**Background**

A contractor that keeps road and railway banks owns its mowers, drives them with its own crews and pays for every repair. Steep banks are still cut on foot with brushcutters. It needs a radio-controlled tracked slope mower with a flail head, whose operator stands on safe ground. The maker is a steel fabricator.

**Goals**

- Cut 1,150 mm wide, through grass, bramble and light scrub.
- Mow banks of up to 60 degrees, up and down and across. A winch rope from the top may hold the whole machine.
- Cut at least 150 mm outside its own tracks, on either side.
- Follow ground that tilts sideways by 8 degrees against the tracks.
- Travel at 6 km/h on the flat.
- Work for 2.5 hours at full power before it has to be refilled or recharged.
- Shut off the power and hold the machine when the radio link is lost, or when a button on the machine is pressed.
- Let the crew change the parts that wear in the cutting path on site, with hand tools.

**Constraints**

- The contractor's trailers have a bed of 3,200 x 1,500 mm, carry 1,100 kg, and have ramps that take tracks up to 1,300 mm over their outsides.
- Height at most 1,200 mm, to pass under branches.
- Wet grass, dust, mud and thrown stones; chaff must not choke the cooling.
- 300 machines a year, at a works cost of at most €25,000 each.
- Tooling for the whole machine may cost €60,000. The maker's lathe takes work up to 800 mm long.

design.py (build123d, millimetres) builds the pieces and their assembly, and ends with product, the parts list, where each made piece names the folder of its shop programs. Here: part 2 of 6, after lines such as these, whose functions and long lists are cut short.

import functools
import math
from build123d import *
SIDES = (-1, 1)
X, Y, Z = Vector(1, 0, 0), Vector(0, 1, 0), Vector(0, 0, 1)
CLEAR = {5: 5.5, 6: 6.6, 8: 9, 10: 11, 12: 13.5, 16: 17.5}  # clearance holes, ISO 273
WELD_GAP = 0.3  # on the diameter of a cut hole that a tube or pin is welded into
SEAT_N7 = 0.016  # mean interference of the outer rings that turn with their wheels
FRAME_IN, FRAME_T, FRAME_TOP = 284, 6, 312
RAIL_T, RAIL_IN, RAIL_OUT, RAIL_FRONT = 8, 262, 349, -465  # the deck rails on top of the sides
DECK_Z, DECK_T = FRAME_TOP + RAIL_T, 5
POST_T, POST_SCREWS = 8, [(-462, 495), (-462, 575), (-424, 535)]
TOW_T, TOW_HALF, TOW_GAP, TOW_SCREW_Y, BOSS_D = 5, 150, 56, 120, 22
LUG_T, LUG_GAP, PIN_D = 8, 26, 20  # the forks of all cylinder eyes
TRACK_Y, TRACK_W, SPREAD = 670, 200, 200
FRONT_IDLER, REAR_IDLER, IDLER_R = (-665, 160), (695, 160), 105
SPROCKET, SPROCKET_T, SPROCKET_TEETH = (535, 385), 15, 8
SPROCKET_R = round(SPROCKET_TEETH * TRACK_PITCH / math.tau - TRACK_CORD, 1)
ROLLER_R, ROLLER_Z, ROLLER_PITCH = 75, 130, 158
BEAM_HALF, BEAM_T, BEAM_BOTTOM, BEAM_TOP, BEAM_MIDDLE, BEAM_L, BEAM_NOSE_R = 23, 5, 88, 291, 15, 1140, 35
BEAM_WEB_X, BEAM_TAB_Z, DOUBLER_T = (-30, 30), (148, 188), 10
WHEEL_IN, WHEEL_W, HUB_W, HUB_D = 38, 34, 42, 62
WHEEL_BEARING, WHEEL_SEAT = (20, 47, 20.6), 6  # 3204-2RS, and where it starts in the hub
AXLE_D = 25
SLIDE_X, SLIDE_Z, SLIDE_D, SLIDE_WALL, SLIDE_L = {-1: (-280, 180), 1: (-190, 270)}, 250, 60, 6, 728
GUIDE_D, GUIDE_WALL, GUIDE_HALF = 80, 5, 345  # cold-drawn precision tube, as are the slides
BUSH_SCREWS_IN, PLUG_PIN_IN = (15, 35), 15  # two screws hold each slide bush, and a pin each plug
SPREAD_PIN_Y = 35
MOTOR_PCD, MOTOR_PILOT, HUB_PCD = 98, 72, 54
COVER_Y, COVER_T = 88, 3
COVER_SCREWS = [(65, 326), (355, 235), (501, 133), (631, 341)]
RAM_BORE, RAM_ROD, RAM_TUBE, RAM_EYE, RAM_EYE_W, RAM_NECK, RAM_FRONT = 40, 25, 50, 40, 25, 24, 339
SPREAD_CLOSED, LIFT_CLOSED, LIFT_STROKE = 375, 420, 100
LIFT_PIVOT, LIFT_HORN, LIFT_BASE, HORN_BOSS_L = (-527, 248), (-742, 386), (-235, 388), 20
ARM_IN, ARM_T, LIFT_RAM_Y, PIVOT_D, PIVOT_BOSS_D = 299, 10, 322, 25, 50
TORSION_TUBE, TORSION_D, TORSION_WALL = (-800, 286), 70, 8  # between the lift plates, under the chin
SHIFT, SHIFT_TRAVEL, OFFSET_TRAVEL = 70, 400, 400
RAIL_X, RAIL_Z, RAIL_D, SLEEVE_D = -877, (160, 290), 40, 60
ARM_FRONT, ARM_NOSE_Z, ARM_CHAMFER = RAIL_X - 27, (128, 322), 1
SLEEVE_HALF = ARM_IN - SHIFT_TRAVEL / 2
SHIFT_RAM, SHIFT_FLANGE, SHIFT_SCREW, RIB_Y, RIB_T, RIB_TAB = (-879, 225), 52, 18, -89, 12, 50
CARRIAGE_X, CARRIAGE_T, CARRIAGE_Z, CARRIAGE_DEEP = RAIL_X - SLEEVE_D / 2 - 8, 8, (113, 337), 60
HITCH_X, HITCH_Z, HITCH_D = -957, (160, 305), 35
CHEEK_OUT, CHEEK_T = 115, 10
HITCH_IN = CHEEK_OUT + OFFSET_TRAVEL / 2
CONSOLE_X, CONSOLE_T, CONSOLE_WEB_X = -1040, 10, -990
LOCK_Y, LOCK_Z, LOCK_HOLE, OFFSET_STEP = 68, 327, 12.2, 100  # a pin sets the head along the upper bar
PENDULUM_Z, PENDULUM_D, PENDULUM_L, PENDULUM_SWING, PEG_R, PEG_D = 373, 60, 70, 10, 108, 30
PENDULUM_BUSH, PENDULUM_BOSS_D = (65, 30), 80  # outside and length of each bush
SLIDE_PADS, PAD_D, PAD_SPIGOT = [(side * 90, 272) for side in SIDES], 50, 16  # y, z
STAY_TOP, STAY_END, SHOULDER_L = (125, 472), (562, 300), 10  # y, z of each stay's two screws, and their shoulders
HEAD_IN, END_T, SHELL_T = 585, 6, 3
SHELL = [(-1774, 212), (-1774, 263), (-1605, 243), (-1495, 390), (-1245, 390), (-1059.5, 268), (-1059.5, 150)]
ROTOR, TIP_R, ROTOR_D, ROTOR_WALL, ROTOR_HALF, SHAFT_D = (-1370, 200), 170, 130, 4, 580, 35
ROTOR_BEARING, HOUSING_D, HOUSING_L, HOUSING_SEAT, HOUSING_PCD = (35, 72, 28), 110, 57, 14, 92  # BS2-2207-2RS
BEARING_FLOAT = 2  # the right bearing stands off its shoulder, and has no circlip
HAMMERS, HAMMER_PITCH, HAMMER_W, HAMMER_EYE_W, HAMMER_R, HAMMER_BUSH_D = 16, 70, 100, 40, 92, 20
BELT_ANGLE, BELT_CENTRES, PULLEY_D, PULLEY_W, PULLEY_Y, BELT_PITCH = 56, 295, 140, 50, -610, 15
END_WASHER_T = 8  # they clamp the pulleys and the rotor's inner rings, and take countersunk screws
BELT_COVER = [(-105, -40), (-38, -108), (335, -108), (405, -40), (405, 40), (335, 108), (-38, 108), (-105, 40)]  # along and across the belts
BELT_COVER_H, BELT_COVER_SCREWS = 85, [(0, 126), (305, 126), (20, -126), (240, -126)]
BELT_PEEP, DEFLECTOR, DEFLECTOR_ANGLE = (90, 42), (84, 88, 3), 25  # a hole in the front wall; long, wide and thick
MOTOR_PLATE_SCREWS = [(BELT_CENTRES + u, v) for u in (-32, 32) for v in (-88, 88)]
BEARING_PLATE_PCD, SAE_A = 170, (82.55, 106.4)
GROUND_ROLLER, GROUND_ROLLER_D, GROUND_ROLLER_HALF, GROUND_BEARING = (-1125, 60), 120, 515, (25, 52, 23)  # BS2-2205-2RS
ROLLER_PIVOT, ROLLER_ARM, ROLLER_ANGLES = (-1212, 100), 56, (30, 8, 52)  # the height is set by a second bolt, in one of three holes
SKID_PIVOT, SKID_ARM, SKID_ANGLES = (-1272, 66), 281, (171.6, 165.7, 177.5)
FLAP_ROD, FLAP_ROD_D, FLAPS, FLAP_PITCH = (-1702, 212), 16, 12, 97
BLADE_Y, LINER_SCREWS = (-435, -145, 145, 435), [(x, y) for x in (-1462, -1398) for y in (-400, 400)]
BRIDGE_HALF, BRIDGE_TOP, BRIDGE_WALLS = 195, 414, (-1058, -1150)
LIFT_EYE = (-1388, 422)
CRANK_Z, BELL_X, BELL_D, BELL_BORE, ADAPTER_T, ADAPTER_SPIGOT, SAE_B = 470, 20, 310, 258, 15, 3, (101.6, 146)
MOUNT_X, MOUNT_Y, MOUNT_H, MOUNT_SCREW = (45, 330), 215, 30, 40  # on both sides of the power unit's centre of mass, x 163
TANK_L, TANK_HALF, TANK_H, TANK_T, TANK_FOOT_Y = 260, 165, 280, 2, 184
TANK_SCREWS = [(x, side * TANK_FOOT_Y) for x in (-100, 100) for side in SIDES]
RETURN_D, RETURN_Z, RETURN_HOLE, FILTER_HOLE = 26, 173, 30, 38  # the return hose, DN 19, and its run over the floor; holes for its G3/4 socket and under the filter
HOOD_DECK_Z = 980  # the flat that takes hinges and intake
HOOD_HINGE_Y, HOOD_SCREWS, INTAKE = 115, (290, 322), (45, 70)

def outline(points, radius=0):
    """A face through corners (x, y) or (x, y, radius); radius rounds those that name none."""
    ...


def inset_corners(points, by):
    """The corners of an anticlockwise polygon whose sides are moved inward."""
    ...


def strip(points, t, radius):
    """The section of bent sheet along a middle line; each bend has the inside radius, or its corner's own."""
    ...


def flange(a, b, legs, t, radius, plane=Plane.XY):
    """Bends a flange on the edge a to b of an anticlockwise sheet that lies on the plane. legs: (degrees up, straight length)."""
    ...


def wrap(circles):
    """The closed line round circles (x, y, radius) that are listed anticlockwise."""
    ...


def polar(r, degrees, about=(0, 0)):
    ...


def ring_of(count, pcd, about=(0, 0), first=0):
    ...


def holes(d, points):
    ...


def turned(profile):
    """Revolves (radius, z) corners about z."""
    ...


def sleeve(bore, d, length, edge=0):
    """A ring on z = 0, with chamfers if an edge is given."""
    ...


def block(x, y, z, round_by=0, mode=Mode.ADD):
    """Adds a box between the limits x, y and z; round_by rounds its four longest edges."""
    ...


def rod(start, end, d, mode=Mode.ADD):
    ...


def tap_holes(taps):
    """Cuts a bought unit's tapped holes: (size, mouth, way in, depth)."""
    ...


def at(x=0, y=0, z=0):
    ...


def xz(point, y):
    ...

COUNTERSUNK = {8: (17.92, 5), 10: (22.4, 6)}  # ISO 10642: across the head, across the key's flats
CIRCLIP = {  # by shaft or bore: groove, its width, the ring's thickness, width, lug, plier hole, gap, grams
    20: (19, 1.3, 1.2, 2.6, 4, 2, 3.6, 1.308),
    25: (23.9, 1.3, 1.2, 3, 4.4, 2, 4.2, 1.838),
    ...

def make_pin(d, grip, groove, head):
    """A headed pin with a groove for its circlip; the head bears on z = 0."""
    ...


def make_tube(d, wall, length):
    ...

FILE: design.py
def make_slide_cap():
    with BuildPart() as cap:
        with BuildSketch():
            Circle((SLIDE_D - WELD_GAP) / 2 - SLIDE_WALL)
        extrude(amount=BEAM_T)
    return cap.part


def make_slide_plug():
    """Bears the slide's inner end in the guide tube."""
    a, b = SLIDE_D / 2 - SLIDE_WALL - 0.25, GUIDE_D / 2 - GUIDE_WALL - 0.25
    with BuildPart() as plug:
        add(turned([(10, -30), (a - 1, -30), (a, -27), (a, 0), (b, 0), (b, 38), (b - 2, 40), (10, 40)]))
        rod((-SLIDE_D, 0, -PLUG_PIN_IN), (SLIDE_D, 0, -PLUG_PIN_IN), 8, Mode.SUBTRACT)
    return plug.part


def make_rod_lug():
    reach = TRACK_Y - BEAM_HALF - BEAM_T - SPREAD_PIN_Y - SPREAD_CLOSED - SPREAD
    with BuildPart() as lug:
        with BuildSketch():
            add(outline([(-40, reach), (-18, -22, 20), (18, -22, 20), (40, reach)]))
            holes(PIN_D + 0.2, [(0, 0)])
        extrude(amount=LUG_T)
    return lug.part


def make_cover_spacer():
    length = COVER_Y - BEAM_HALF - BEAM_T
    return turned([(0, 0), (BOSS_D / 2, 0), (BOSS_D / 2, length - 0.5), (BOSS_D / 2 - 0.5, length), (5, length), (5, length - 20), (0, length - 20)])


def axle_end():
    seat, r = WHEEL_IN + WHEEL_SEAT, WHEEL_BEARING[0] / 2
    clip = seat + WHEEL_BEARING[2]
    return [(AXLE_D / 2, seat - 0.5), (AXLE_D / 2 - 0.5, seat), (r, seat), (r, clip), (9.5, clip), (9.5, clip + 1.3), (r, clip + 1.3), (r, clip + 3.4), (r - 1, clip + 4.4), (0, clip + 4.4)]


def make_axle():
    return turned([(r, -z) for r, z in axle_end()[::-1]] + axle_end())


def make_stub_axle():
    back = -BEAM_HALF - BEAM_T - 6
    return turned([(0, back), (AXLE_D / 2 - 1, back), (AXLE_D / 2, back + 1)] + axle_end())


def wheel_dish(r):
    """Corners of the two forged faces, from the hub outward: the inner face, then the outer one."""
    hub = HUB_D / 2
    return [(hub - 1, 2), (hub + 1, 17, 4), (r - 12, 17, 4), (r - 10, 0, 1.5)], [(hub - 1, HUB_W), (hub + 1, 27, 4), (r - 11, 27, 4), (r - 10, WHEEL_W, 1.5)]


def wheel_bore():
    r, clip = (WHEEL_BEARING[1] - SEAT_N7) / 2, WHEEL_SEAT + WHEEL_BEARING[2]
    return [(r + 1, HUB_W), (r, HUB_W - 1), (r, clip + 1.85), (24.75, clip + 1.85), (24.75, clip), (r, clip), (r, WHEEL_SEAT), (20, WHEEL_SEAT), (20, 2)]


def make_wheel(r):
    inner, outer = wheel_dish(r)
    return turned(inner + [(r - 2, 0), (r, 2), (r, WHEEL_W - 2), (r - 2, WHEEL_W)] + outer[::-1] + wheel_bore())


def make_track_roller():
    return make_wheel(ROLLER_R)


def make_idler_wheel():
    return make_wheel(IDLER_R)


def make_hub_cap():
    r = WHEEL_BEARING[1] / 2 + 0.1
    return turned([(r - 2, 0), (r, 0), (r, 6), (r - 1, 7), (0, 7), (0, 5), (r - 2, 5)])


def make_sprocket():
    with BuildPart() as sprocket:
        with BuildSketch():
            Circle(SPROCKET_R)
            with PolarLocations(0, SPROCKET_TEETH):
                add(outline([(SPROCKET_R - 8, -21), (SPROCKET_R + 19, -7, 5), (SPROCKET_R + 19, 7, 5), (SPROCKET_R - 8, 21)]))
            holes(30.3, [(0, 0)])
            holes(CLEAR[10], ring_of(6, HUB_PCD))
        extrude(amount=SPROCKET_T)
    return sprocket.part


TRACK_MOTOR_FACE = -BEAM_HALF - BEAM_T - DOUBLER_T
TRACK_MOTOR_TAPS = [(10, (*p, TRACK_MOTOR_FACE), -Z, 14) for p in ring_of(4, MOTOR_PCD, first=45)]
TRACK_HUB_TAPS = [(10, (*p, -SPROCKET_T / 2), -Z, 17) for p in ring_of(6, HUB_PCD)]


def make_track_motor():
    """Orbital wheel motor with its brake: pilot, flange, bearing housing, gear set, valve."""
    f, pilot, nose = TRACK_MOTOR_FACE, MOTOR_PILOT / 2, -BEAM_HALF - 3
    with BuildPart() as motor:
        add(turned([(pilot - 1, nose), (pilot, nose - 1), (pilot, f), (62, f), (62, f - 16), (46, f - 16), (46, f - 80), (48, f - 82), (48, f - 140), (44, f - 142), (44, f - 182), (40, f - 186), (0, f - 186), (0, f - 80), (20.05, f - 80), (20.05, nose)]))
        block((-40, 40), (-44, 44), (f - 178, f - 142))  # port block: two lines, brake and case drain
        tap_holes(TRACK_MOTOR_TAPS)
    return motor.part


def make_track_hub():
    f, back, face = TRACK_MOTOR_FACE, -BEAM_HALF - 2.9, -SPROCKET_T / 2
    with BuildPart() as hub:
        add(turned([(0, f - 79.9), (20, f - 79.9), (20, back), (MOTOR_PILOT / 2 - 0.5, back), (MOTOR_PILOT / 2 - 0.5, face), (15, face), (15, face + 5), (14, face + 6), (0, face + 6)]))
        tap_holes(TRACK_HUB_TAPS)
    return hub.part


def make_track_cover():
    with BuildPart() as cover:
        with BuildSketch():
            add(outline([(568, 468, 60), (5, 372, 45), (-20, 280, 45), (60, 250, 80), (260, 236, 200), (432, 202, 60), (478, 86, 14), (586, 86, 10), (578, 180, 90), (628, 258, 80), (723, 276, 8)]))
            holes(CLEAR[10], COVER_SCREWS)
            holes(48, [(452, 232)])
        extrude(amount=COVER_T)
    return cover.part


# ---------------------------------------------------------------- lift, side shift and hitch
def lift_angle(length):
    """Of the lift, when its cylinders are so long."""
    a, b = math.dist(LIFT_PIVOT, LIFT_HORN), math.dist(LIFT_PIVOT, LIFT_BASE)
    between = lambda c: math.degrees(math.acos((a * a + b * b - c * c) / (2 * a * b)))
    return round(between(math.dist(LIFT_HORN, LIFT_BASE)) - between(length), 2)


def lift_blank(side):
    with BuildPart() as plate:
        with BuildSketch():
            add(outline([(-486, 206, 40), (-486, 290, 40), (-690, 294, 45), (-712, 416, 26), (-776, 416, 28), (-800, ARM_NOSE_Z[1], 40), (ARM_FRONT, ARM_NOSE_Z[1], 26), (ARM_FRONT, ARM_NOSE_Z[0], 26), (-838, ARM_NOSE_Z[0], 26), (-796, 220, 40)]))
            holes(PIVOT_BOSS_D + WELD_GAP, [LIFT_PIVOT])
            holes(PIN_D + 0.2, [LIFT_HORN])
            holes(CLEAR[16], [(RAIL_X, z) for z in RAIL_Z])
            if side < 0:  # the shift cylinder's rod is bolted to the left one; its barrel passes through a notch in the right one
                holes(CLEAR[16], [SHIFT_RAM])
            else:
                with Locations((SHIFT_RAM[0] - RAM_TUBE / 2, SHIFT_RAM[1])):
                    SlotCenterToCenter(RAM_TUBE, RAM_TUBE + 6, mode=Mode.SUBTRACT)
        extrude(amount=ARM_T)
    return plate.part


def lift_plate(side):
    """The chamfer on its inner front edge leads the rails in."""
    inner = ARM_T if side > 0 else 0
    with BuildPart() as plate:
        add(lift_blank(side))
        with BuildSketch(Plane.XZ):
            add(outline([(ARM_FRONT, inner), (ARM_FRONT + ARM_CHAMFER, inner), (ARM_FRONT, inner - side * ARM_CHAMFER)]))
        extrude(amount=-ARM_NOSE_Z[1], mode=Mode.SUBTRACT)
    return plate.part


def make_left_lift_plate():
    return lift_plate(-1)


def make_right_lift_plate():
    return lift_plate(1)


def make_torsion_tube():
    """Makes one frame of the two lift plates, so that both cylinders carry a head that stands to one side."""
    return make_tube(TORSION_D, TORSION_WALL, 2 * ARM_IN)


def make_horn_boss():
    return sleeve(PIN_D + 0.2, 45, HORN_BOSS_L, 0.5)


PIVOT_BOSS_L = RAIL_OUT - FRAME_IN - FRAME_T - 1


def make_pivot_boss():
    return sleeve(28, PIVOT_BOSS_D, PIVOT_BOSS_L, 1)


def make_pivot_pin():
    return make_pin(PIVOT_D, RAIL_OUT + POST_T - FRAME_IN, 23.9, 35)


def tapped_bar(d, half, thread, depth):
    r, t = d / 2, thread / 2
    return turned([(0, depth - half), (t, depth - half), (t, -half), (r, -half), (r, half), (t, half), (t, half - depth), (0, half - depth)])


def make_shift_rail():
    """Of ground bar that is bought quenched and tempered."""
    return tapped_bar(RAIL_D, ARM_IN, 16, 30)


def make_carriage_sleeve():
    r, h = SLEEVE_D / 2, SLEEVE_HALF
    half = [(r, h - 1), (r - 1, h), (23, h), (22, h - 1), (22, h - 41), (21, h - 41)]  # seats of two 40 x 44 x 40 bushes
    return turned(half + [(a, -z) for a, z in half[::-1]])


CARRIAGE_HALF = HITCH_IN + LUG_T + 8


def make_carriage_plate():
    """The web of a channel, whose flanges pass over and under the lift plates."""
    half, (low, high) = CARRIAGE_HALF, CARRIAGE_Z
    with BuildPart() as plate:
        with BuildSketch():
            add(outline([(-half, low), (half, low), (half, high), (-half, high)], 4))
            for side in SIDES:
                add(outline([(side * 135, 185), (side * 275, 185), (side * 275, 265), (side * 135, 265)], 30), mode=Mode.SUBTRACT)
            with Locations((RIB_Y + RIB_T / 2, SHIFT_RAM[1])):  # the rib's tab is welded from the front
                Rectangle(RIB_T + WELD_GAP, RIB_TAB + WELD_GAP, mode=Mode.SUBTRACT)
        extrude(amount=CARRIAGE_T)
    return plate.part


def make_carriage_flange():
    back = CARRIAGE_X + CARRIAGE_T
    half = [(back, CARRIAGE_HALF), (back + 28, CARRIAGE_HALF, 10), (back + CARRIAGE_DEEP, SLEEVE_HALF + 60, 100)]
    with BuildPart() as flange_plate:
        with BuildSketch():
            add(outline(half + [(x, -y, *r) for x, y, *r in half[::-1]]))
        extrude(amount=CARRIAGE_T)
    return flange_plate.part


SHIFT_PATTERN = [(u * SHIFT_SCREW, v * SHIFT_SCREW) for u in SIDES for v in SIDES]
SHIFT_SCREWS = [(SHIFT_RAM[0] + u, SHIFT_RAM[1] + v) for u, v in SHIFT_PATTERN]


def make_carriage_rib():
    back, (x, z) = CARRIAGE_X + CARRIAGE_T, SHIFT_RAM
    half = [(CARRIAGE_X, RIB_TAB / 2), (back, RIB_TAB / 2), (back, 47), (x + 36, 47), (x + 44, 20, 15)]
    with BuildPart() as rib:
        with BuildSketch():
            add(outline([(u, z + way * v, *r) for way in SIDES for u, v, *r in half[::way]]))
            holes(SLEEVE_D + WELD_GAP, [(RAIL_X, z) for z in RAIL_Z])
            holes(RAM_ROD + 5, [SHIFT_RAM])
            holes(CLEAR[8], SHIFT_SCREWS)
        extrude(amount=RIB_T)
    return rib.part


def make_hitch_lug():
    with BuildPart() as lug:
        with BuildSketch():
            add(outline([(CARRIAGE_X, CARRIAGE_Z[0]), (HITCH_X - 32, 132, 30), (HITCH_X - 32, CARRIAGE_Z[1], 30), (CARRIAGE_X, CARRIAGE_Z[1])]))
            holes(HITCH_D + 0.3, [(HITCH_X, z) for z in HITCH_Z])
        extrude(amount=LUG_T)
    return lug.part


HITCH_PIN_Y = HITCH_IN + LUG_T + 9
HITCH_HOLES = [side * HITCH_PIN_Y for side in SIDES] + [LOCK_Y + k * OFFSET_STEP for k in range(-2, 3)]


def make_hitch_bar():
    with BuildPart() as bar:
        Cylinder(HITCH_D / 2, 2 * HITCH_PIN_Y + 36)
        for z in HITCH_HOLES:
            rod((0, -HITCH_D, z), (0, HITCH_D, z), LOCK_HOLE, Mode.SUBTRACT)
    return bar.part


SHIFT_RAM_TAPS = [(8, (*p, 0), Z, 16) for p in SHIFT_PATTERN]
SHIFT_GAP = SLEEVE_HALF + RIB_Y + RIB_T  # of rod that stands out when the cylinder is closed


def make_shift_barrel():
    with BuildPart() as barrel:
        block((-SHIFT_FLANGE / 2, SHIFT_FLANGE / 2), (-SHIFT_FLANGE / 2, SHIFT_FLANGE / 2), (0, 40))  # the head, with both oil ports
        rod((0, 0, 0), (0, 0, 110 + SHIFT_TRAVEL), RAM_TUBE)
        rod((0, 0, 58), (0, 0, 94 + SHIFT_TRAVEL), RAM_BORE, Mode.SUBTRACT)
        rod((0, 0, 0), (0, 0, 60), RAM_ROD + 0.1, Mode.SUBTRACT)
        tap_holes(SHIFT_RAM_TAPS)
    return barrel.part


SHIFT_ROD_TAPS = [(16, (0, 0, 0), Z, 30)]


def make_shift_rod():
    end = SHIFT_GAP + 92 + SHIFT_TRAVEL
    with BuildPart() as ram:
        rod((0, 0, 0), (0, 0, end), RAM_ROD)
        rod((0, 0, end - 32), (0, 0, end), RAM_BORE - 0.1)
        tap_holes(SHIFT_ROD_TAPS)
    return ram.part


def make_console_plate():
    y, z = STAY_TOP
    half = [(CHEEK_OUT + 8, 135, 10), (CHEEK_OUT + 8, 380, 60), (y + 40, z + 8, 22), (y - 4, z + 36, 22), (40, 440, 50)]
    with BuildPart() as plate:
        with BuildSketch():
            add(outline(half + [(-y, z, r) for y, z, r in half[::-1]]))
            holes(PENDULUM_BOSS_D + WELD_GAP, [(0, PENDULUM_Z)])
            holes(10, [(side * STAY_TOP[0], STAY_TOP[1]) for side in SIDES])
            holes(PAD_SPIGOT + 0.2, SLIDE_PADS)
            ends = [polar(PEG_R, -90 + way * (PENDULUM_SWING - 0.15), (0, PENDULUM_Z)) for way in (-1, 0, 1)]
            ends[1] = (0, PENDULUM_Z - PEG_R)
            SlotArc(Edge.make_three_point_arc(*ends), PEG_D + 0.6, mode=Mode.SUBTRACT)  # its ends stop the swing
        extrude(amount=CONSOLE_T)
    return plate.part


def make_console_cheek():
    back = CONSOLE_X + CONSOLE_T
    with BuildPart() as cheek:
        with BuildSketch():
            add(outline([(back, 145), (HITCH_X - 30, 128, 40), (HITCH_X + 33, 128, 30), (HITCH_X + 33, 346, 30), (HITCH_X - 30, 346, 40), (back, 372)]))
            holes(HITCH_D + 0.3, [(HITCH_X, z) for z in HITCH_Z])
        extrude(amount=CHEEK_T)
    return cheek.part


def make_console_web():
    """Holds the far end of the pendulum's boss."""
    half = [(CHEEK_OUT - CHEEK_T, 290), (CHEEK_OUT - CHEEK_T, 352), (40, PENDULUM_Z + 58, 30)]
    with BuildPart() as web:
        with BuildSketch():
            add(outline(half + [(-y, z, *r) for y, z, *r in half[::-1]]))
            holes(PENDULUM_BOSS_D + WELD_GAP, [(0, PENDULUM_Z)])
        extrude(amount=LUG_T)
    return web.part


def make_lock_plate():
    front, inner, half = CONSOLE_WEB_X + LUG_T, PENDULUM_BOSS_D / 2 + 4, CHEEK_OUT - CHEEK_T
    with BuildPart() as plate:
        with BuildSketch():
            add(outline([(front, inner), (HITCH_X + 22, inner, 10), (HITCH_X + 22, half), (front, half)]))
            holes(LOCK_HOLE, [(HITCH_X, LOCK_Y)])
        extrude(amount=CHEEK_T)
    return plate.part


def make_pendulum_boss():
    return sleeve(PENDULUM_BUSH[0], PENDULUM_BOSS_D, PENDULUM_L, 1)


def make_slide_pad():
    """Sits in the console's face, 0.3 off the head's back, and takes over from the pin when a corner of the head is pushed."""
    r, spigot, t = PAD_D / 2, PAD_SPIGOT / 2, CONSOLE_X - BRIDGE_WALLS[0] - 8 - 0.3
    return turned([(0, -9), (spigot - 1, -9), (spigot, -8), (spigot, 0), (r, 0), (r, t - 1), (r - 1, t), (0, t)])


def make_end_washer(d, bore, t):
    with BuildPart() as washer:
        with BuildSketch():
            Circle(d / 2)
            holes(bore, [(0, 0)])
        extrude(amount=t)
    return washer.part


def make_pendulum_washer():
    return make_end_washer(PENDULUM_BOSS_D, CLEAR[16], 10)


def make_thrust_washer():
    return make_end_washer(PENDULUM_BOSS_D, PENDULUM_D + 0.5, 6)


STAY_L = math.dist(STAY_TOP, STAY_END)


def make_stay():
    """A chain, an extension spring in a rubber sleeve, and an eye bolt that sets its pull; it lies along x."""
    wire, pitch, links = 6, 24.5, 7
    with BuildPart() as link:
        with BuildSketch():
            SlotOverall(pitch + 2 * wire + 1, 21)
            SlotOverall(pitch + 1 - 2, 21 - 2 * wire, mode=Mode.SUBTRACT)
        extrude(amount=wire / 2, both=True)
        fillet(link.edges().filter_by(Plane.XY), 2)
    with BuildPart() as stay:
        add([Location((30 + k * pitch, 0, 0), (90 * (k % 2), 0, 0)) * link.part for k in range(links)])
        rod((links * pitch + 12, 0, 0), (STAY_L - 10, 0, 0), 10)
        rod((190, 0, 0), (STAY_L - 45, 0, 0), 42)
        rod((STAY_L - 45, 0, 0), (STAY_L - 36, 0, 0), 18)  # lock nut
        for x in (0, STAY_L):
            rod((x, 0, -4), (x, 0, 4), 27)
            rod((x, 0, -4), (x, 0, 4), 13, Mode.SUBTRACT)
    return stay.part


# ---------------------------------------------------------------- flail head
def belt_point(u, v=0):
    """x and z of a point u along the belts from the rotor and v across them, toward the front."""
    return polar(v, BELT_ANGLE + 90, polar(u, BELT_ANGLE, ROTOR))


HEAD_MOTOR = belt_point(BELT_CENTRES)
SLOPE = (Vector(xz(SHELL[3], 0)) - xz(SHELL[2], 0)).normalized()  # up the shell's front face
BLADE_PLANE = Plane(xz(SHELL[2], 0) + SLOPE * 52, x_dir=SLOPE, z_dir=SLOPE.cross(Y))
SHELL_TOP = SHELL[3][1] + SHELL_T / 2
ROLLER_HOLES = [ROLLER_PIVOT] + [polar(ROLLER_ARM, angle, ROLLER_PIVOT) for angle in ROLLER_ANGLES]
SKID_HOLES = [SKID_PIVOT] + [polar(SKID_ARM, angle, SKID_PIVOT) for angle in SKID_ANGLES]
ROLLER_SCREWS, SKID_SCREWS = ROLLER_HOLES[:2], SKID_HOLES[:2]
BEARING_PLATE_SCREWS = ring_of(8, BEARING_PLATE_PCD, first=BELT_ANGLE + 22.5)


def make_head_shell():
    with BuildPart() as shell:
        with BuildSketch(Plane.XZ):
            add(strip(SHELL, SHELL_T, 8))
        extrude(amount=HEAD_IN, both=True)
        for plane, points in ((BLADE_PLANE, [(0, y) for y in BLADE_Y]), (Plane.XY.offset(SHELL[3][1]), LINER_SCREWS)):
            with BuildSketch(plane):
                with Locations(*points):
                    Circle(CLEAR[10] / 2)
            extrude(amount=SHELL_T, both=True, mode=Mode.SUBTRACT)
    return shell.part


def end_plate(side):
    x, z = LIFT_EYE
    front = [(x + 14, z + 30, 24), (x - 26, z + 30, 24), (x - 48, 400, 20), (-1500, 400, 20), (-1608, 254, 50), (-1770, 275, 12), (-1794, 244, 14), (-1736, 176, 60), (-1575, 46, 60)]
    rear = [(-1230, 46, 30), (-1190, 22, 30), (-1060, 22, 60), (-990, 84, 60), (-978, 170, 120), (-1002, 280, 60), (-1056, 328, 60)]
    ear = [(-1090, 345, 20), (-1088, 400, 30), (-1100, 508, 30), (-1168, 562, 30), (-1304, 556, 20), (-1356, 452, 6)] if side < 0 else [(-1230, 402, 60), (x + 46, 402, 20)]
    with BuildPart() as plate:
        with BuildSketch():
            add(outline(front + rear + ear))
            holes(26, [LIFT_EYE])
            holes(CLEAR[10], ROLLER_HOLES + SKID_SCREWS + [FLAP_ROD])
            if side > 0:
                holes(CLEAR[8], ring_of(6, HOUSING_PCD, ROTOR))
            else:
                holes(142, [ROTOR])  # the rotor is swung in through this
                holes(6, [(ROTOR[0] + u, ROTOR[1] + v) for u, v in BEARING_PLATE_SCREWS] + [belt_point(*p) for p in BELT_COVER_SCREWS])
                with Locations(*[belt_point(*p) for p in MOTOR_PLATE_SCREWS]):  # slots for tightening the belts
                    SlotCenterToCenter(20, CLEAR[10], rotation=BELT_ANGLE, mode=Mode.SUBTRACT)
                with Locations(HEAD_MOTOR):
                    SlotCenterToCenter(20, 50, rotation=BELT_ANGLE, mode=Mode.SUBTRACT)
        extrude(amount=END_T)
    return plate.part


def make_left_end_plate():
    return end_plate(-1)


def make_right_end_plate():
    return end_plate(1)


def make_counter_blade():
    """An angle of wear steel, half as long as the head; the hammers pass its free edge."""
    with BuildPart() as blade:
        with BuildSketch(Plane.XZ):
            add(strip([(-22, -2), (40, -2), (40, -26)], 4, 10))
        extrude(amount=2 * BLADE_Y[2] - 2, both=True)
        for y in BLADE_Y[1:3]:
            rod((0, y, 0), (0, y, -4), CLEAR[10], Mode.SUBTRACT)
    return blade.part


def make_wear_liner():
    with BuildPart() as liner:
        with BuildSketch():
            add(outline([(-1482, 10 - HEAD_IN), (-1378, 10 - HEAD_IN), (-1378, HEAD_IN - 10), (-1482, HEAD_IN - 10)], 5))
            holes(CLEAR[10], LINER_SCREWS)
        extrude(amount=4)
    return liner.part


def shell_back(x):
    """Height of the outside of the shell's rear slope."""
    (x0, z0), (x1, z1) = SHELL[4], SHELL[5]
    slope = (z1 - z0) / (x1 - x0)
    return z0 + slope * (x - x0) + SHELL_T / 2 * math.hypot(1, slope)


def bridge_wall(rear):
    low = 225 if rear else shell_back(BRIDGE_WALLS[1]) + 0.2
    with BuildPart() as wall:
        with BuildSketch():
            add(outline([(-BRIDGE_HALF, low), (BRIDGE_HALF, low), (BRIDGE_HALF, BRIDGE_TOP), (-BRIDGE_HALF, BRIDGE_TOP)]))
            holes(PENDULUM_D + WELD_GAP, [(0, PENDULUM_Z)])
            if rear:
                holes(PEG_D + WELD_GAP, [(0, PENDULUM_Z - PEG_R)])
        extrude(amount=8)
    return wall.part


def make_bridge_back():
    return bridge_wall(True)


def make_bridge_web():
    return bridge_wall(False)


BRIDGE_COVER = [(-1320, SHELL_TOP + 2), (-1240, BRIDGE_TOP + 1.5), (BRIDGE_WALLS[0] + 4, BRIDGE_TOP + 1.5)]


def make_bridge_side():
    back = BRIDGE_WALLS[0] + 8
    with BuildPart() as gusset:
        with BuildSketch():
            add(outline([(-1300, SHELL_TOP), (SHELL[4][0] + 0.5, SHELL_TOP), (back - 8, shell_back(back - 8) + 0.1), (back, 280), (back, BRIDGE_TOP), (-1239, BRIDGE_TOP), (-1300, SHELL_TOP + 5.5)]))
        extrude(amount=4)
    return gusset.part


def make_bridge_cover():
    with BuildPart() as cover:
        with BuildSketch(Plane.XZ):
            add(strip(BRIDGE_COVER, 3, 4))
        extrude(amount=BRIDGE_HALF + 4, both=True)
    return cover.part


PENDULUM_PIN_L = BRIDGE_WALLS[0] - BRIDGE_WALLS[1] + 8 + 6 + PENDULUM_L + 0.5


def make_pendulum_pin():
    r, end = PENDULUM_D / 2, PENDULUM_PIN_L
    return turned([(0, 0), (r - 1, 0), (r, 1), (r, end - 1), (r - 1, end), (8, end), (8, end - 32), (0, end - 32)])


def make_stop_peg():
    with BuildPart() as peg:
        Cylinder(PEG_D / 2, 32, align=(Align.CENTER, Align.CENTER, Align.MIN))
    return peg.part


def make_stay_tab():
    y, z = STAY_END
    with BuildPart() as tab:
        with BuildSketch():
            add(outline([(HEAD_IN - y, -26), (HEAD_IN - y, 14), (-18, 18, 17), (-18, -18, 17)]))
            holes(10, [(0, 0)])
        extrude(amount=CONSOLE_T)
    return tab.part


def make_skid():
    with BuildPart() as skid:
        with BuildSketch():
            add(outline([(-1572, 160, 18), (-1612, 62, 20), (-1572, 16), (-1262, 16), (-1240, 38, 10), (-1256, 88, 14), (-1290, 88, 14), (-1316, 52, 40), (-1440, 52, 120), (-1515, 105, 100), (-1536, 160, 16)]))
            holes(CLEAR[10], SKID_HOLES)
        extrude(amount=END_T)
    return skid.part


def make_skid_shoe():
    with BuildPart() as shoe:
        with BuildSketch(Plane.XZ):
            add(strip([(-1605, 46), (-1575, 13.5), (-1259, 13.5), (-1232, 40)], 5, 14))
        extrude(amount=20, both=True)
    return shoe.part


def make_flap():
    """Hangs from its curl on the rod, which lies along y."""
    r, t = FLAP_ROD_D / 2 + 0.5, 2.5
    with BuildPart() as flap:
        with BuildSketch(Plane.XZ):
            with BuildLine():
                Polyline((-r, 0), (-r, -150), (-r - t, -150), (-r - t, 0))
                CenterArc((0, 0), r, 180, -280)
                CenterArc((0, 0), r + t, 180, -280)
                Line(polar(r, -100), polar(r + t, -100))
            make_face()
        extrude(amount=FLAP_PITCH / 2 - 0.5, both=True)
    return flap.part


def make_flap_rod():
    return tapped_bar(FLAP_ROD_D, HEAD_IN, 10, 22)


# the rotor lies along its own z, which is the head's y
HOUSING_FACE = {-1: -HEAD_IN - END_T, 1: HEAD_IN}
BEARING_IN = {-1: HOUSING_SEAT, 1: HOUSING_SEAT - BEARING_FLOAT}
JOURNAL = {side: face - side * (BEARING_IN[side] + ROTOR_BEARING[2]) for side, face in HOUSING_FACE.items()}  # the shaft's shoulders
SHAFT_ENDS = (PULLEY_Y - PULLEY_W + 1, JOURNAL[1] + ROTOR_BEARING[2] - 1)
COLLAR_D, COLLAR_L, COLLAR_DISC, COLLAR_VENTS = 45, 24, 8, ring_of(2, 80)
ROTOR_KEY, KEY_DEPTH = (10, 8, 32), 5
WEIGHT_Y, WEIGHT_H, WEIGHT_ARC = 545, 12, 50


def make_rotor_shaft():
    """One bar, bought ground to h6. Its shoulders are welded collars, as it is too long for the lathe"""
    with BuildPart() as shaft:
        add(at(z=sum(SHAFT_ENDS) / 2) * tapped_bar(SHAFT_D, (SHAFT_ENDS[1] - SHAFT_ENDS[0]) / 2, 10, 24))
        with BuildSketch(Plane((SHAFT_D / 2 - KEY_DEPTH, 0, PULLEY_Y - PULLEY_W / 2), x_dir=Z, z_dir=X)):
            SlotOverall(ROTOR_KEY[2], ROTOR_KEY[0])
        extrude(amount=10, mode=Mode.SUBTRACT)
    return shaft.part


def make_rotor_collar():
    """Turned in one piece: the bearing's shoulder at z = 0, the land of its seal, the tube's seat, and a stub that is welded to the shaft at its far end."""
    a, b, seat, back, end = (SHAFT_D + 0.05) / 2, COLLAR_D / 2, ROTOR_D / 2 - ROTOR_WALL - 0.1, COLLAR_L + COLLAR_DISC, COLLAR_L + 20
    with BuildPart() as collar:
        add(turned([(a + 1, 0), (b - 1, 0), (b, 1), (b, COLLAR_L), (seat - 1, COLLAR_L), (seat, COLLAR_L + 1), (seat, back - 1), (seat - 1, back), (b, back), (b, end), (a + 0.5, end), (a, end - 0.5), (a, 1)]))
        for p in COLLAR_VENTS:
            rod((*p, COLLAR_L), (*p, back), 6, Mode.SUBTRACT)
    return collar.part


def make_balance_weight():
    """Two at each end of the tube. Opposite each other, as drawn, they cancel; drawn together they correct up to 8,000 g mm."""
    with BuildPart() as weight:
        with BuildSketch():
            add(outline([(0, 0), polar(ROTOR_D, -WEIGHT_ARC / 2), polar(ROTOR_D, WEIGHT_ARC / 2)]))
            Circle(ROTOR_D / 2 + WEIGHT_H, mode=Mode.INTERSECT)
            holes(ROTOR_D, [(0, 0)])
        extrude(amount=10)
    return weight.part


def make_pulley_spacer():
    return sleeve(SHAFT_D + 0.1, COLLAR_D, JOURNAL[-1] - ROTOR_BEARING[2] - PULLEY_Y, 1)


MOTOR_END, ROTOR_END = (30, 8), (COLLAR_D, 10)  # across the end washer, and its screw


def make_countersunk_washer(d, thread):
    r = COUNTERSUNK[thread][0] / 2
    with BuildPart() as washer:
        add(make_end_washer(d, CLEAR[thread], END_WASHER_T))
        add(turned([(0, END_WASHER_T - r), (r, END_WASHER_T), (0, END_WASHER_T)]), mode=Mode.SUBTRACT)
    return washer.part


def make_motor_end_washer():
    return make_countersunk_washer(*MOTOR_END)


def make_rotor_end_washer():
    return make_countersunk_washer(*ROTOR_END)


PLUG_WELDS = ring_of(3, ROTOR_D)  # holes through which the middle disc is welded to the tube


def make_rotor_tube():
    with BuildPart() as tube:
        add(make_tube(ROTOR_D, ROTOR_WALL, 2 * ROTOR_HALF))
        for p in PLUG_WELDS:
            rod((0, 0, 0), Vector(*p) * 1.1, 7, Mode.SUBTRACT)
    return tube.part


def make_rotor_disc():
    with BuildPart() as disc:
        with BuildSketch():
            Circle(ROTOR_D / 2 - ROTOR_WALL - WELD_GAP / 2)
            holes(SHAFT_D + 0.3, [(0, 0)])
            holes(10, ring_of(2, 80))  # vents
        extrude(amount=8)
    return disc.part


def make_hammer_lug():
    with BuildPart() as lug:
        with BuildSketch():
            add(outline([(50, -32), (HAMMER_R + 19, -15, 17), (HAMMER_R + 19, 15, 17), (50, 32)]))
            holes(ROTOR_D, [(0, 0)])
            holes(14.3, [(HAMMER_R, 0)])
        extrude(amount=8)
    return lug.part


HAMMER_L, HAMMER_EDGE_T = TIP_R - HAMMER_R, 10


def hammer_forging():
    """Parted at z = 0: a drafted eye along y, a flared blade along x, and a rib between them."""
    half, lean = HAMMER_EYE_W / 2, math.tan(math.radians(7))
    blade = [(0, -half + 3), (26, -half + 3), (HAMMER_L - 26, -HAMMER_W / 2), (HAMMER_L, -HAMMER_W / 2)]
    blade += [(x, -y) for x, y in blade[::-1]]
    rib = [(0, -7), (HAMMER_L - 30, -5), (HAMMER_L - 30, 5), (0, 7)]
    with BuildPart() as hammer:
        for corners, high in ((blade, HAMMER_EDGE_T / 2), (rib, 10)):
            for z in (-high, 0, high):
                with BuildSketch(Plane.XY.offset(z)):
                    add(outline(inset_corners(corners, abs(z) * lean), 4 - abs(z) * lean))
            loft(ruled=True)
        with BuildSketch(Plane.YZ):
            add(outline([(-half, 0), (-half + 17 * lean, -17), (half - 17 * lean, -17), (half, 0), (half - 17 * lean, 17), (-half + 17 * lean, 17)]))
        drafted = extrude(amount=20, both=True, mode=Mode.PRIVATE)
        add(drafted & Solid.make_cylinder(17, 2 * HAMMER_EYE_W, Plane((0, -HAMMER_EYE_W, 0), z_dir=Y)))
        flat = [e for e in hammer.edges() if all(abs(abs((e @ f).Z) - HAMMER_EDGE_T / 2) < 0.001 for f in (0, 1))]
        fillet([e for e in flat if abs(e.center().Y) < 8 and 17 < e.center().X < HAMMER_L - 20], 2)  # the rib's foot
        eye = [e for f in hammer.faces().filter_by(GeomType.CYLINDER) if abs(f.radius - 17) < 0.001 for e in f.edges()]
        fillet([e for e in eye if e.center().X > 10 and abs(e.center().Y) < half - 2.5], 2)
    return hammer.part


def make_hammer_bush():
    """Clamped between two lugs; the hammer swings on it."""
    return sleeve(14.5, HAMMER_BUSH_D, HAMMER_EYE_W + 1)


def make_hammer():
    with BuildPart() as hammer:
        add(hammer_forging())
        rod((0, -HAMMER_W, 0), (0, HAMMER_W, 0), HAMMER_BUSH_D + 0.5, Mode.SUBTRACT)
        with BuildSketch(Plane.XZ):  # the cutting edge, ground at 35 degrees
            add(outline([(HAMMER_L, -2), (HAMMER_L + 5, -2), (HAMMER_L + 5, 12), (HAMMER_L - 14 / math.tan(math.radians(35)), 12)]))
        extrude(amount=HAMMER_W, both=True, mode=Mode.SUBTRACT)
    return hammer.part


def make_bearing_housing():
    """Bolts on at z = 0 and reaches into the rotor's tube; the shaft seal sits in its far end."""
    r, seat, end = ROTOR_BEARING[1] / 2, HOUSING_SEAT, HOUSING_L
    stop = seat + ROTOR_BEARING[2]
    with BuildPart() as housing:
        add(turned([
            (r + 1, 0), (HOUSING_D / 2 - 1, 0), (HOUSING_D / 2, 1), (HOUSING_D / 2, end - 1), (HOUSING_D / 2 - 1, end), (32, end), (31, end - 1), (31, end - 8), (30, end - 8),
            (30, stop), (r, stop), (r, seat), (37.5, seat), (37.5, seat - 2.65), (r, seat - 2.65), (r, 1)]))
        for p in ring_of(6, HOUSING_PCD):
            rod((*p, 0), (*p, 18), 8, Mode.SUBTRACT)
    return housing.part


def make_bearing_plate():
    with BuildPart() as plate:
        with BuildSketch():
            Circle(100)
            holes(COLLAR_D + 1, [(0, 0)])
            holes(CLEAR[8], ring_of(6, HOUSING_PCD))
            holes(CLEAR[6], BEARING_PLATE_SCREWS)
        extrude(amount=END_T)
    return plate.part


def make_pulley(bore, key, key_top):
    """Three grooves of section A, with its keyway toward x."""
    rim, lean = PULLEY_D / 2 + 3.3, math.tan(math.radians(20))
    grooves = [p for k in (-1, 0, 1) for z in [PULLEY_W / 2 + k * BELT_PITCH] for p in ((rim, z - 6.5), (rim - 12, z - 6.5 + 12 * lean), (rim - 12, z + 6.5 - 12 * lean), (rim, z + 6.5))]
    with BuildPart() as pulley:
        add(turned([(bore / 2, 0), (28, 0), (30, 18, 4), (52, 18, 4), (54, 0), (rim, 0), *grooves, (rim, PULLEY_W), (54, PULLEY_W), (52, 32, 4), (30, 32, 4), (28, PULLEY_W), (bore / 2, PULLEY_W)]))
        block((0, key_top), (-key / 2, key / 2), (0, PULLEY_W), mode=Mode.SUBTRACT)
    return pulley.part


def make_rotor_pulley():
    return make_pulley(SHAFT_D + 0.05, ROTOR_KEY[0], SHAFT_D / 2 + 3.3)


def make_motor_pulley():
    return make_pulley(MOTOR_SHAFT_D + 0.05, MOTOR_KEY[0], MOTOR_SHAFT_D / 2 + 2.8)

def make_belt():
    r, low = PULLEY_D / 2, 6.5 - 8 * math.tan(math.radians(20))
    with BuildPart() as belt:
        with BuildSketch(Plane((0, r, 0), x_dir=Y, z_dir=X)):
            add(outline([(3.3, -6.5), (3.3, 6.5), (-4.7, low), (-4.7, -low)]))
        sweep(path=wrap([(0, 0, r), (BELT_CENTRES, 0, r)]))
    return belt.part


MOTOR_PLATE_T, MOTOR_SHAFT_D, MOTOR_KEY = 12, 22, (6, 6, 32)


def make_motor_plate():
    with BuildPart() as plate:
        with BuildSketch():
            RectangleRounded(108, 206, 22)
            holes(SAE_A[0] + 0.25, [(0, 0)])
            holes(10, [(u - BELT_CENTRES, v) for u, v in MOTOR_PLATE_SCREWS] + ring_of(2, SAE_A[1], first=90))
        extrude(amount=MOTOR_PLATE_T)
    return plate.part


def make_head_motor():
    """Axial piston motor with an SAE A flange on z = 0; its shaft points to +z."""
    with BuildPart() as motor:
        with BuildSketch():
            add(Face(wrap([(0, -SAE_A[1] / 2, 13), (0, 0, 47)])))
            add(Face(wrap([(0, SAE_A[1] / 2, 13), (0, 0, 47)])))
            holes(CLEAR[10], ring_of(2, SAE_A[1], first=90))
        extrude(amount=-14)
        add(turned([(0, 6), (SAE_A[0] / 2, 6), (SAE_A[0] / 2, -60), (43, -64), (43, -118), (0, -118)]))
        block((-44, 44), (-42, 42), (-170, -118), 12)
        rod((40, 22, -144), (78, 22, -144), 28)  # brake valve, at the return
        for y in (-20, 22):  # supply and return
            rod((10, y, -170), (10, y, -205), 30)
        rod((0, 0, -100), (0, 0, 6), MOTOR_SHAFT_D + 8.1, Mode.SUBTRACT)
    return motor.part


MOTOR_PULLEY_Z = -PULLEY_Y - HEAD_IN + MOTOR_PLATE_T
MOTOR_SHAFT_TAPS = [(8, (0, 0, MOTOR_PULLEY_Z + PULLEY_W - 1), -Z, 20)]


def make_head_motor_shaft():
    r = MOTOR_SHAFT_D / 2
    with BuildPart() as shaft:
        add(turned([(0, -99.9), (r + 4, -99.9), (r + 4, MOTOR_PULLEY_Z), (r, MOTOR_PULLEY_Z), (r, MOTOR_PULLEY_Z + PULLEY_W - 1), (0, MOTOR_PULLEY_Z + PULLEY_W - 1)]))
        with BuildSketch(Plane((r - 3.5, 0, MOTOR_PULLEY_Z + PULLEY_W / 2), x_dir=Z, z_dir=X)):
            SlotOverall(MOTOR_KEY[2], MOTOR_KEY[0])
        extrude(amount=10, mode=Mode.SUBTRACT)
        tap_holes(MOTOR_SHAFT_TAPS)
    return shaft.part


def make_belt_cover():
    """A folded tray whose face lies on z = 0; the two long walls end in feet."""
    t = r = 2
    corners = inset_corners(BELT_COVER, t + r)
    wall = BELT_COVER_H - t - r
    with BuildPart() as cover:
        with BuildSketch():
            add(outline(corners))
        extrude(amount=t)
        for a, b in zip(corners, corners[1:] + corners[:1]):
            way = (Vector(*b) - Vector(*a)).normalized() * 0.5
            legs = [(90, wall - t - r), (-90, 27)] if abs(a[1] - b[1]) < 1e-6 else [(90, wall - 1)]
            flange((a[0] + way.X, a[1] + way.Y), (b[0] - way.X, b[1] - way.Y), legs, t, r)
        for u, v in BELT_COVER_SCREWS:
            rod((u, -v, BELT_COVER_H - t), (u, -v, BELT_COVER_H), CLEAR[6], Mode.SUBTRACT)
        rod((BELT_PEEP[0], -BELT_COVER[5][1] + t, BELT_PEEP[1]), (BELT_PEEP[0], -BELT_COVER[5][1], BELT_PEEP[1]), 20, Mode.SUBTRACT)  # for feeling the belts' tension
    return cover.part


def make_belt_deflector():
    """A wedge in front of the cover's foot that turns brush aside. Its tip, at x = 0, lies on the cover."""
    (length, width, t), slope = DEFLECTOR, math.tan(math.radians(DEFLECTOR_ANGLE))
    y, start = width / 2 - 2 * t, 12
    peak = (length + t * slope) / (1 + slope**2)
    with BuildPart() as wedge:
        with BuildSketch():
            add(outline([(0, -y), (length, -y), (length, y), (0, y)]))
        extrude(amount=t)
        flange((start, -y), (length, -y), [(90, length * slope)], t, t)
        flange((length, y), (start, y), [(90, length * slope)], t, t)
        with BuildSketch(Plane.XZ):
            add(outline([(0, t), (peak, t + peak * slope), (length, 2 * t), (length, length), (0, length)]))
        extrude(amount=width, both=True, mode=Mode.SUBTRACT)
    return wedge.part


def make_blind_grommet():
    """For a hole of 20 in 2 mm."""
    return turned([(0, -2), (12, -2), (12, 0), (10, 0), (10, 2), (12, 2), (12, 4), (8, 4), (8, 0), (0, 0)])


ROLLER_END_L, ROLLER_SEAT = 58, 14


def make_ground_roller():
    return make_tube(GROUND_ROLLER_D, 4, 2 * GROUND_ROLLER_HALF)


def make_roller_end():
    """The tapered end; its spigot is welded into the tube at z = 0, and the bearing sits deep inside it."""
    r, b, end, clip = GROUND_ROLLER_D / 2, (GROUND_BEARING[1] - SEAT_N7) / 2, ROLLER_END_L, ROLLER_SEAT + GROUND_BEARING[2]
    spigot, (groove, slot, *_) = r - 4 - WELD_GAP / 2, CIRCLIP[GROUND_BEARING[1]]
    return turned([
        (0, -10), (spigot - 1, -10), (spigot, -9), (spigot, 0), (r, 0), (r, 14), (r - 14, end - 8), (r - 22, end), (b + 1, end), (b, end - 1),
        (b, clip + slot), (groove / 2, clip + slot), (groove / 2, clip), (b, clip), (b, ROLLER_SEAT), (22, ROLLER_SEAT), (22, 6), (0, 6)])


def make_roller_stub():
    r, face = GROUND_BEARING[0] / 2, ROLLER_SEAT + GROUND_BEARING[2] + 0.5  # the roller has this end play
    plate = HEAD_IN - END_T - GROUND_ROLLER_HALF
    return turned([(0, ROLLER_SEAT), (r - 1, ROLLER_SEAT), (r, ROLLER_SEAT + 1), (r, face), (16, face), (16, plate), (r, plate), (r, plate + 4), (0, plate + 4)])


def make_roller_bracket():
    with BuildPart() as bracket:
        with BuildSketch():
            add(Face(wrap([(*ROLLER_SCREWS[0], 18), (*GROUND_ROLLER, 34), (*ROLLER_SCREWS[1], 18)])))
            holes(GROUND_BEARING[0] + WELD_GAP, [GROUND_ROLLER])
            holes(CLEAR[10], ROLLER_SCREWS)
        extrude(amount=END_T)
    return bracket.part


# ---------------------------------------------------------------- engine bay; engine and pumps are drawn about the crankshaft's axis
FOOT_Z = DECK_Z + MOUNT_H - CRANK_Z
BELL_SCREWS = ring_of(6, 284, first=30)
PUMP_SCREWS = ring_of(2, SAE_B[1], first=0)
COUPLING_D, COUPLING_SCREWS = 176, ring_of(4, 150, first=45)
CLEANER_SCREWS, SILENCER_SCREWS = [(-40, 255), (40, 255)], [(215, 262), (285, 262)]
ENGINE_TAPS = ([(10, (BELL_X, *p), X, 20) for p in BELL_SCREWS] + [(8, (120, *p), X, 18) for p in CLEANER_SCREWS] + [(8, (x, 135, z), -Y, 18) for x, z in SILENCER_SCREWS])
FLYWHEEL_TAPS = [(8, (64, *p), X, 18) for p in COUPLING_SCREWS]


def make_engine():
    """Three-cylinder diesel with bell housing, starter, alternator, injection pump and filters."""
    with BuildPart() as engine:
        rod((BELL_X, 0, 0), (110, 0, 0), BELL_D)
        block((110, 500), (-105, 105), (-70, 230), 20)
        block((135, 480), (-110, 110), (-170, -70), 25)  # sump
        block((120, 490), (-95, 95), (230, 320), 10)  # head
        block((135, 475), (-70, 70), (310, 378), 28)  # rocker cover
        rod((430, 0, 370), (430, 0, 398), 45)  # oil filler
        block((500, 532), (-160, 110), (-75, 215), 14)  # timing case
        block((180, 440), (95, 135), (240, 284), 8)  # exhaust manifold
        block((160, 450), (-140, -95), (255, 305), 14)  # inlet manifold
        block((310, 500), (-182, -105), (70, 185), 16)  # injection pump
        for x in (345, 390, 435):
            rod((x, -150, 180), (x, -150, 240), 12)
        rod((210, -100, 40), (210, -190, 40), 76)  # oil filter
        rod((200, -138, 120), (200, -138, 225), 72)  # fuel filter
        rod((100, 142, -10), (290, 142, -10), 84)  # starter
        rod((140, 142, 50), (240, 142, 50), 48)  # its solenoid
        block((150, 450), (78, 86), (316, 334))  # the rail over the glow plugs
        rod((420, 145, 150), (545, 145, 150), 104)  # alternator
        for x in MOUNT_X:
            block((x - 24, x + 24), (-MOUNT_Y - 24, MOUNT_Y + 24), (FOOT_Z, FOOT_Z + 10))
            for side in SIDES:
                block((x - 24, x + 24), (side * 100, side * 150), (FOOT_Z, -55))
                rod((x, side * MOUNT_Y, FOOT_Z), (x, side * MOUNT_Y, FOOT_Z + 10), CLEAR[10], Mode.SUBTRACT)
        rod((BELL_X, 0, 0), (102, 0, 0), BELL_BORE, Mode.SUBTRACT)
        rod((BELL_X, 0, 0), (540, 0, 0), 45.1, Mode.SUBTRACT)
        tap_holes(ENGINE_TAPS)
    return engine.part


def make_crankshaft():
    with BuildPart() as crank:
        rod((60, 0, 0), (101.8, 0, 0), 248)  # flywheel
        rod((60, 0, 0), (64, 0, 0), COUPLING_D + 0.05, Mode.SUBTRACT)  # its register centres the coupling
        rod((64, 0, 0), (560, 0, 0), 45)
        rod((532.2, 0, 0), (562, 0, 0), 120)  # pulley
        tap_holes(FLYWHEEL_TAPS)
    return crank.part


def make_pump_coupling():
    with BuildPart() as coupling:
        rod((56, 0, 0), (64, 0, 0), COUPLING_D)
        rod((28, 0, 0), (56, 0, 0), 70)
        rod((28, 0, 0), (64, 0, 0), 22, Mode.SUBTRACT)  # spline SAE B, 13 teeth
        for p in COUPLING_SCREWS:
            rod((56, *p), (64, *p), CLEAR[8], Mode.SUBTRACT)
    return coupling.part


def pump_adapter_blank():
    """The spigot for the bell housing and the pilot of the SAE B pad are turned in one setting, and hold the pump within 0.05 of the crank's axis."""
    pilot, spigot, rim, end = (SAE_B[0] + 0.03) / 2, (BELL_BORE - 0.05) / 2, BELL_D / 2, ADAPTER_T + ADAPTER_SPIGOT
    return turned([(pilot + 1, 0), (rim, 0), (rim, ADAPTER_T), (spigot, ADAPTER_T), (spigot, end - 0.5), (spigot - 0.5, end), (pilot, end), (pilot, 1)])


def make_pump_adapter():
    with BuildPart() as adapter:
        add(pump_adapter_blank())
        with BuildSketch():
            with Locations(*PUMP_SCREWS):
                Circle(12 / 2)
            with Locations(*BELL_SCREWS):
                Circle(CLEAR[10] / 2)
        extrude(amount=2 * ADAPTER_T, mode=Mode.SUBTRACT)
    return adapter.part


PUMP_X = BELL_X - ADAPTER_T
PUMP_PORTS = [(-170, -68, -50), (-170, -68, -24), (-100, 68, -50), (-100, 68, -24), (-338, 64, 30), (-372, -54, 0)]  # left track, right track, head, cylinders
CASE_PORTS = [(-45, -60, -50), (-45, 60, -50), (-290, -56, 30)]  # the track motors' leakage comes in, and that of all goes out
BRAKE_VALVE = (-80, 30, -82)  # its right port


def make_pump_stack():
    """Two variable piston pumps for the tracks, one for the head, and a gear pump for the cylinders."""
    with BuildPart() as pumps:
        rod((PUMP_X - 40, 0, 0), (PUMP_X + 9, 0, 0), SAE_B[0])
        block((PUMP_X - 14, PUMP_X), (-88, 88), (-30, 30))
        for front, length, half in ((-135, 108, 56), (-245, 106, 56), (-350, 100, 52)):
            block((front, front + length), (-half, half), (-68, 62), 16)
            block((front + 22, front + 80), (-38, 38), (60, 92))  # proportional control
            rod((front + 51, -58, 80), (front + 51, 58, 80), 30)  # its two solenoids
        rod((-360, 0, 0), (0, 0, 0), 90)
        block((-412, -356), (-42, 42), (-52, 52), 24)
        for x, y, z in PUMP_PORTS + CASE_PORTS:
            rod((x, 0, z), (x, y, z), 22)
        block((BRAKE_VALVE[0] - 30, BRAKE_VALVE[0] + 30), (-BRAKE_VALVE[1], BRAKE_VALVE[1]), (BRAKE_VALVE[2] - 16, -66))  # brake valve, on the charge pressure
        block((-315, -267), (SUCTION[0] - 24, SUCTION[0] + 24), (-137, -60))  # suction elbow
        rod((-390, 0, 0), (BELL_X, 0, 0), 22.1, Mode.SUBTRACT)
        rod((-30.1, 0, 0), (-19.9, 0, 0), 30.1, Mode.SUBTRACT)
        for p in PUMP_SCREWS:
            rod((PUMP_X - 14, *p), (PUMP_X, *p), CLEAR[12], Mode.SUBTRACT)
    return pumps.part


def make_pump_shaft():
    with BuildPart() as shaft:
        rod((-389.9, 0, 0), (58, 0, 0), 22)
        rod((-30, 0, 0), (-20, 0, 0), 30)
    return shaft.part


MOUNT_TAPS = [(10, (0, 0, MOUNT_H), -Z, 16)]


def make_engine_mount():
    """A steel bell encloses the rubber and its core, so that the engine stays held if the rubber tears."""
    with BuildPart() as mount:
        with BuildSketch():
            for way in SIDES:
                add(Face(wrap([(way * MOUNT_SCREW, 0, 10), (0, 0, 28)])))
            holes(CLEAR[8], [(way * MOUNT_SCREW, 0) for way in SIDES])
        extrude(amount=3)
        add(turned([(0, 0), (27, 0), (25, MOUNT_H - 7, 5), (15, MOUNT_H - 7), (13, MOUNT_H), (0, MOUNT_H)]))
        tap_holes(MOUNT_TAPS)
    return mount.part


def make_air_cleaner():
    x, z = INTAKE[0], 830 - CRANK_Z
    with BuildPart() as cleaner:
        rod((x, -150, z), (x, 140, z), 130)
        rod((x, -165, z), (x, -120, z), 138)
        rod((x, INTAKE[1], z), (x, INTAKE[1], HOOD_DECK_Z - 14 - CRANK_Z), 56)
        block((114, 120), (-60, 60), (238, z))
        block((x, 120), (-60, 60), (z - 25, z))
        rod((x + 20, -118, z - 20), (128, -118, 282), 40)  # moulded elbow to the manifold
        rod((112, -118, 280), (160, -118, 280), 44)
        for p in CLEANER_SCREWS:
            rod((114, *p), (120, *p), CLEAR[8], Mode.SUBTRACT)
    return cleaner.part


def make_silencer():
    """With its perforated heat shield and the pipe from the manifold."""
    top, low = Vector(290, 210, 735 - CRANK_Z), Vector(-10, 210, 560 - CRANK_Z)
    way = (low - top).normalized()
    with BuildPart() as silencer:
        rod(top, low, 132)
        for k in range(1, 14):  # the rows of the shield's perforation
            add(Location(Plane(top + way * (25 * k - 3), z_dir=way)) * sleeve(127, 140, 6), mode=Mode.SUBTRACT)
        elbow = low + way * 24  # the tailpipe blows outward, away from battery and tanks
        rod(low, low + way * 46, 44)
        rod(elbow, elbow + Y * 66, 38)
        rod(elbow + Y * 24, elbow + Y * 66, 34, Mode.SUBTRACT)
        block((200, 300), (135, 143), (244, 280))
        rod((250, 140, 262), (250, 200, 262), 36)
        for x, z in SILENCER_SCREWS:
            rod((x, 135, z), (x, 143, z), CLEAR[8], Mode.SUBTRACT)
            rod((x, 143, z), (x, 300, z), 22, Mode.SUBTRACT)
    return silencer.part


TANK_FLOOR_Z, TANK_NECK, TANK_IN, BAFFLE_Y = 6, (60, 0), TANK_L / 2 - 4 - TANK_T, 20
SUCTION, FUEL_PORTS = (-8, 45), [(-30, 45), (40, 45)]  # y, z
OIL_RETURNS = [(44, 45), (115, 206), (-120, 188)]  # from the cooler, the head motor's case and the pumps' cases
TANK_DRAIN, TANK_SENDER, SOCKET_HOLE, SOCKET_H = (-65, -95), (0, -70), 24, 16


def make_tank_shell():
    y, t = TANK_HALF - TANK_T / 2, TANK_T
    half = [(TANK_FOOT_Y + 14, t / 2), (y, t / 2), (y, TANK_H - t / 2)]
    with BuildPart() as shell:
        with BuildSketch(Plane.YZ):
            add(strip(half + [(-y, z) for y, z in half[::-1]], t, 3))
        extrude(amount=TANK_L / 2, both=True)
        for p in TANK_SCREWS:
            rod((*p, 0), (*p, t), CLEAR[8], Mode.SUBTRACT)
        for p, d in ((TANK_NECK, 50), (TANK_SENDER, SOCKET_HOLE)):
            rod((*p, TANK_H - t), (*p, TANK_H), d, Mode.SUBTRACT)
    return shell.part


def tank_end(ports=(), oil=False):
    y, top = TANK_HALF - TANK_T, TANK_H - TANK_T
    with BuildPart() as end:
        with BuildSketch():
            add(outline([(-y, TANK_FLOOR_Z), (y, TANK_FLOOR_Z), (y, top, 3), (-y, top, 3)]))
            if ports:
                holes(SOCKET_HOLE, ports)
            if oil:
                holes(44, [SUCTION])
                holes(RETURN_HOLE, OIL_RETURNS[:1])
        extrude(amount=TANK_T)
    return end.part


def make_tank_front():
    return tank_end()
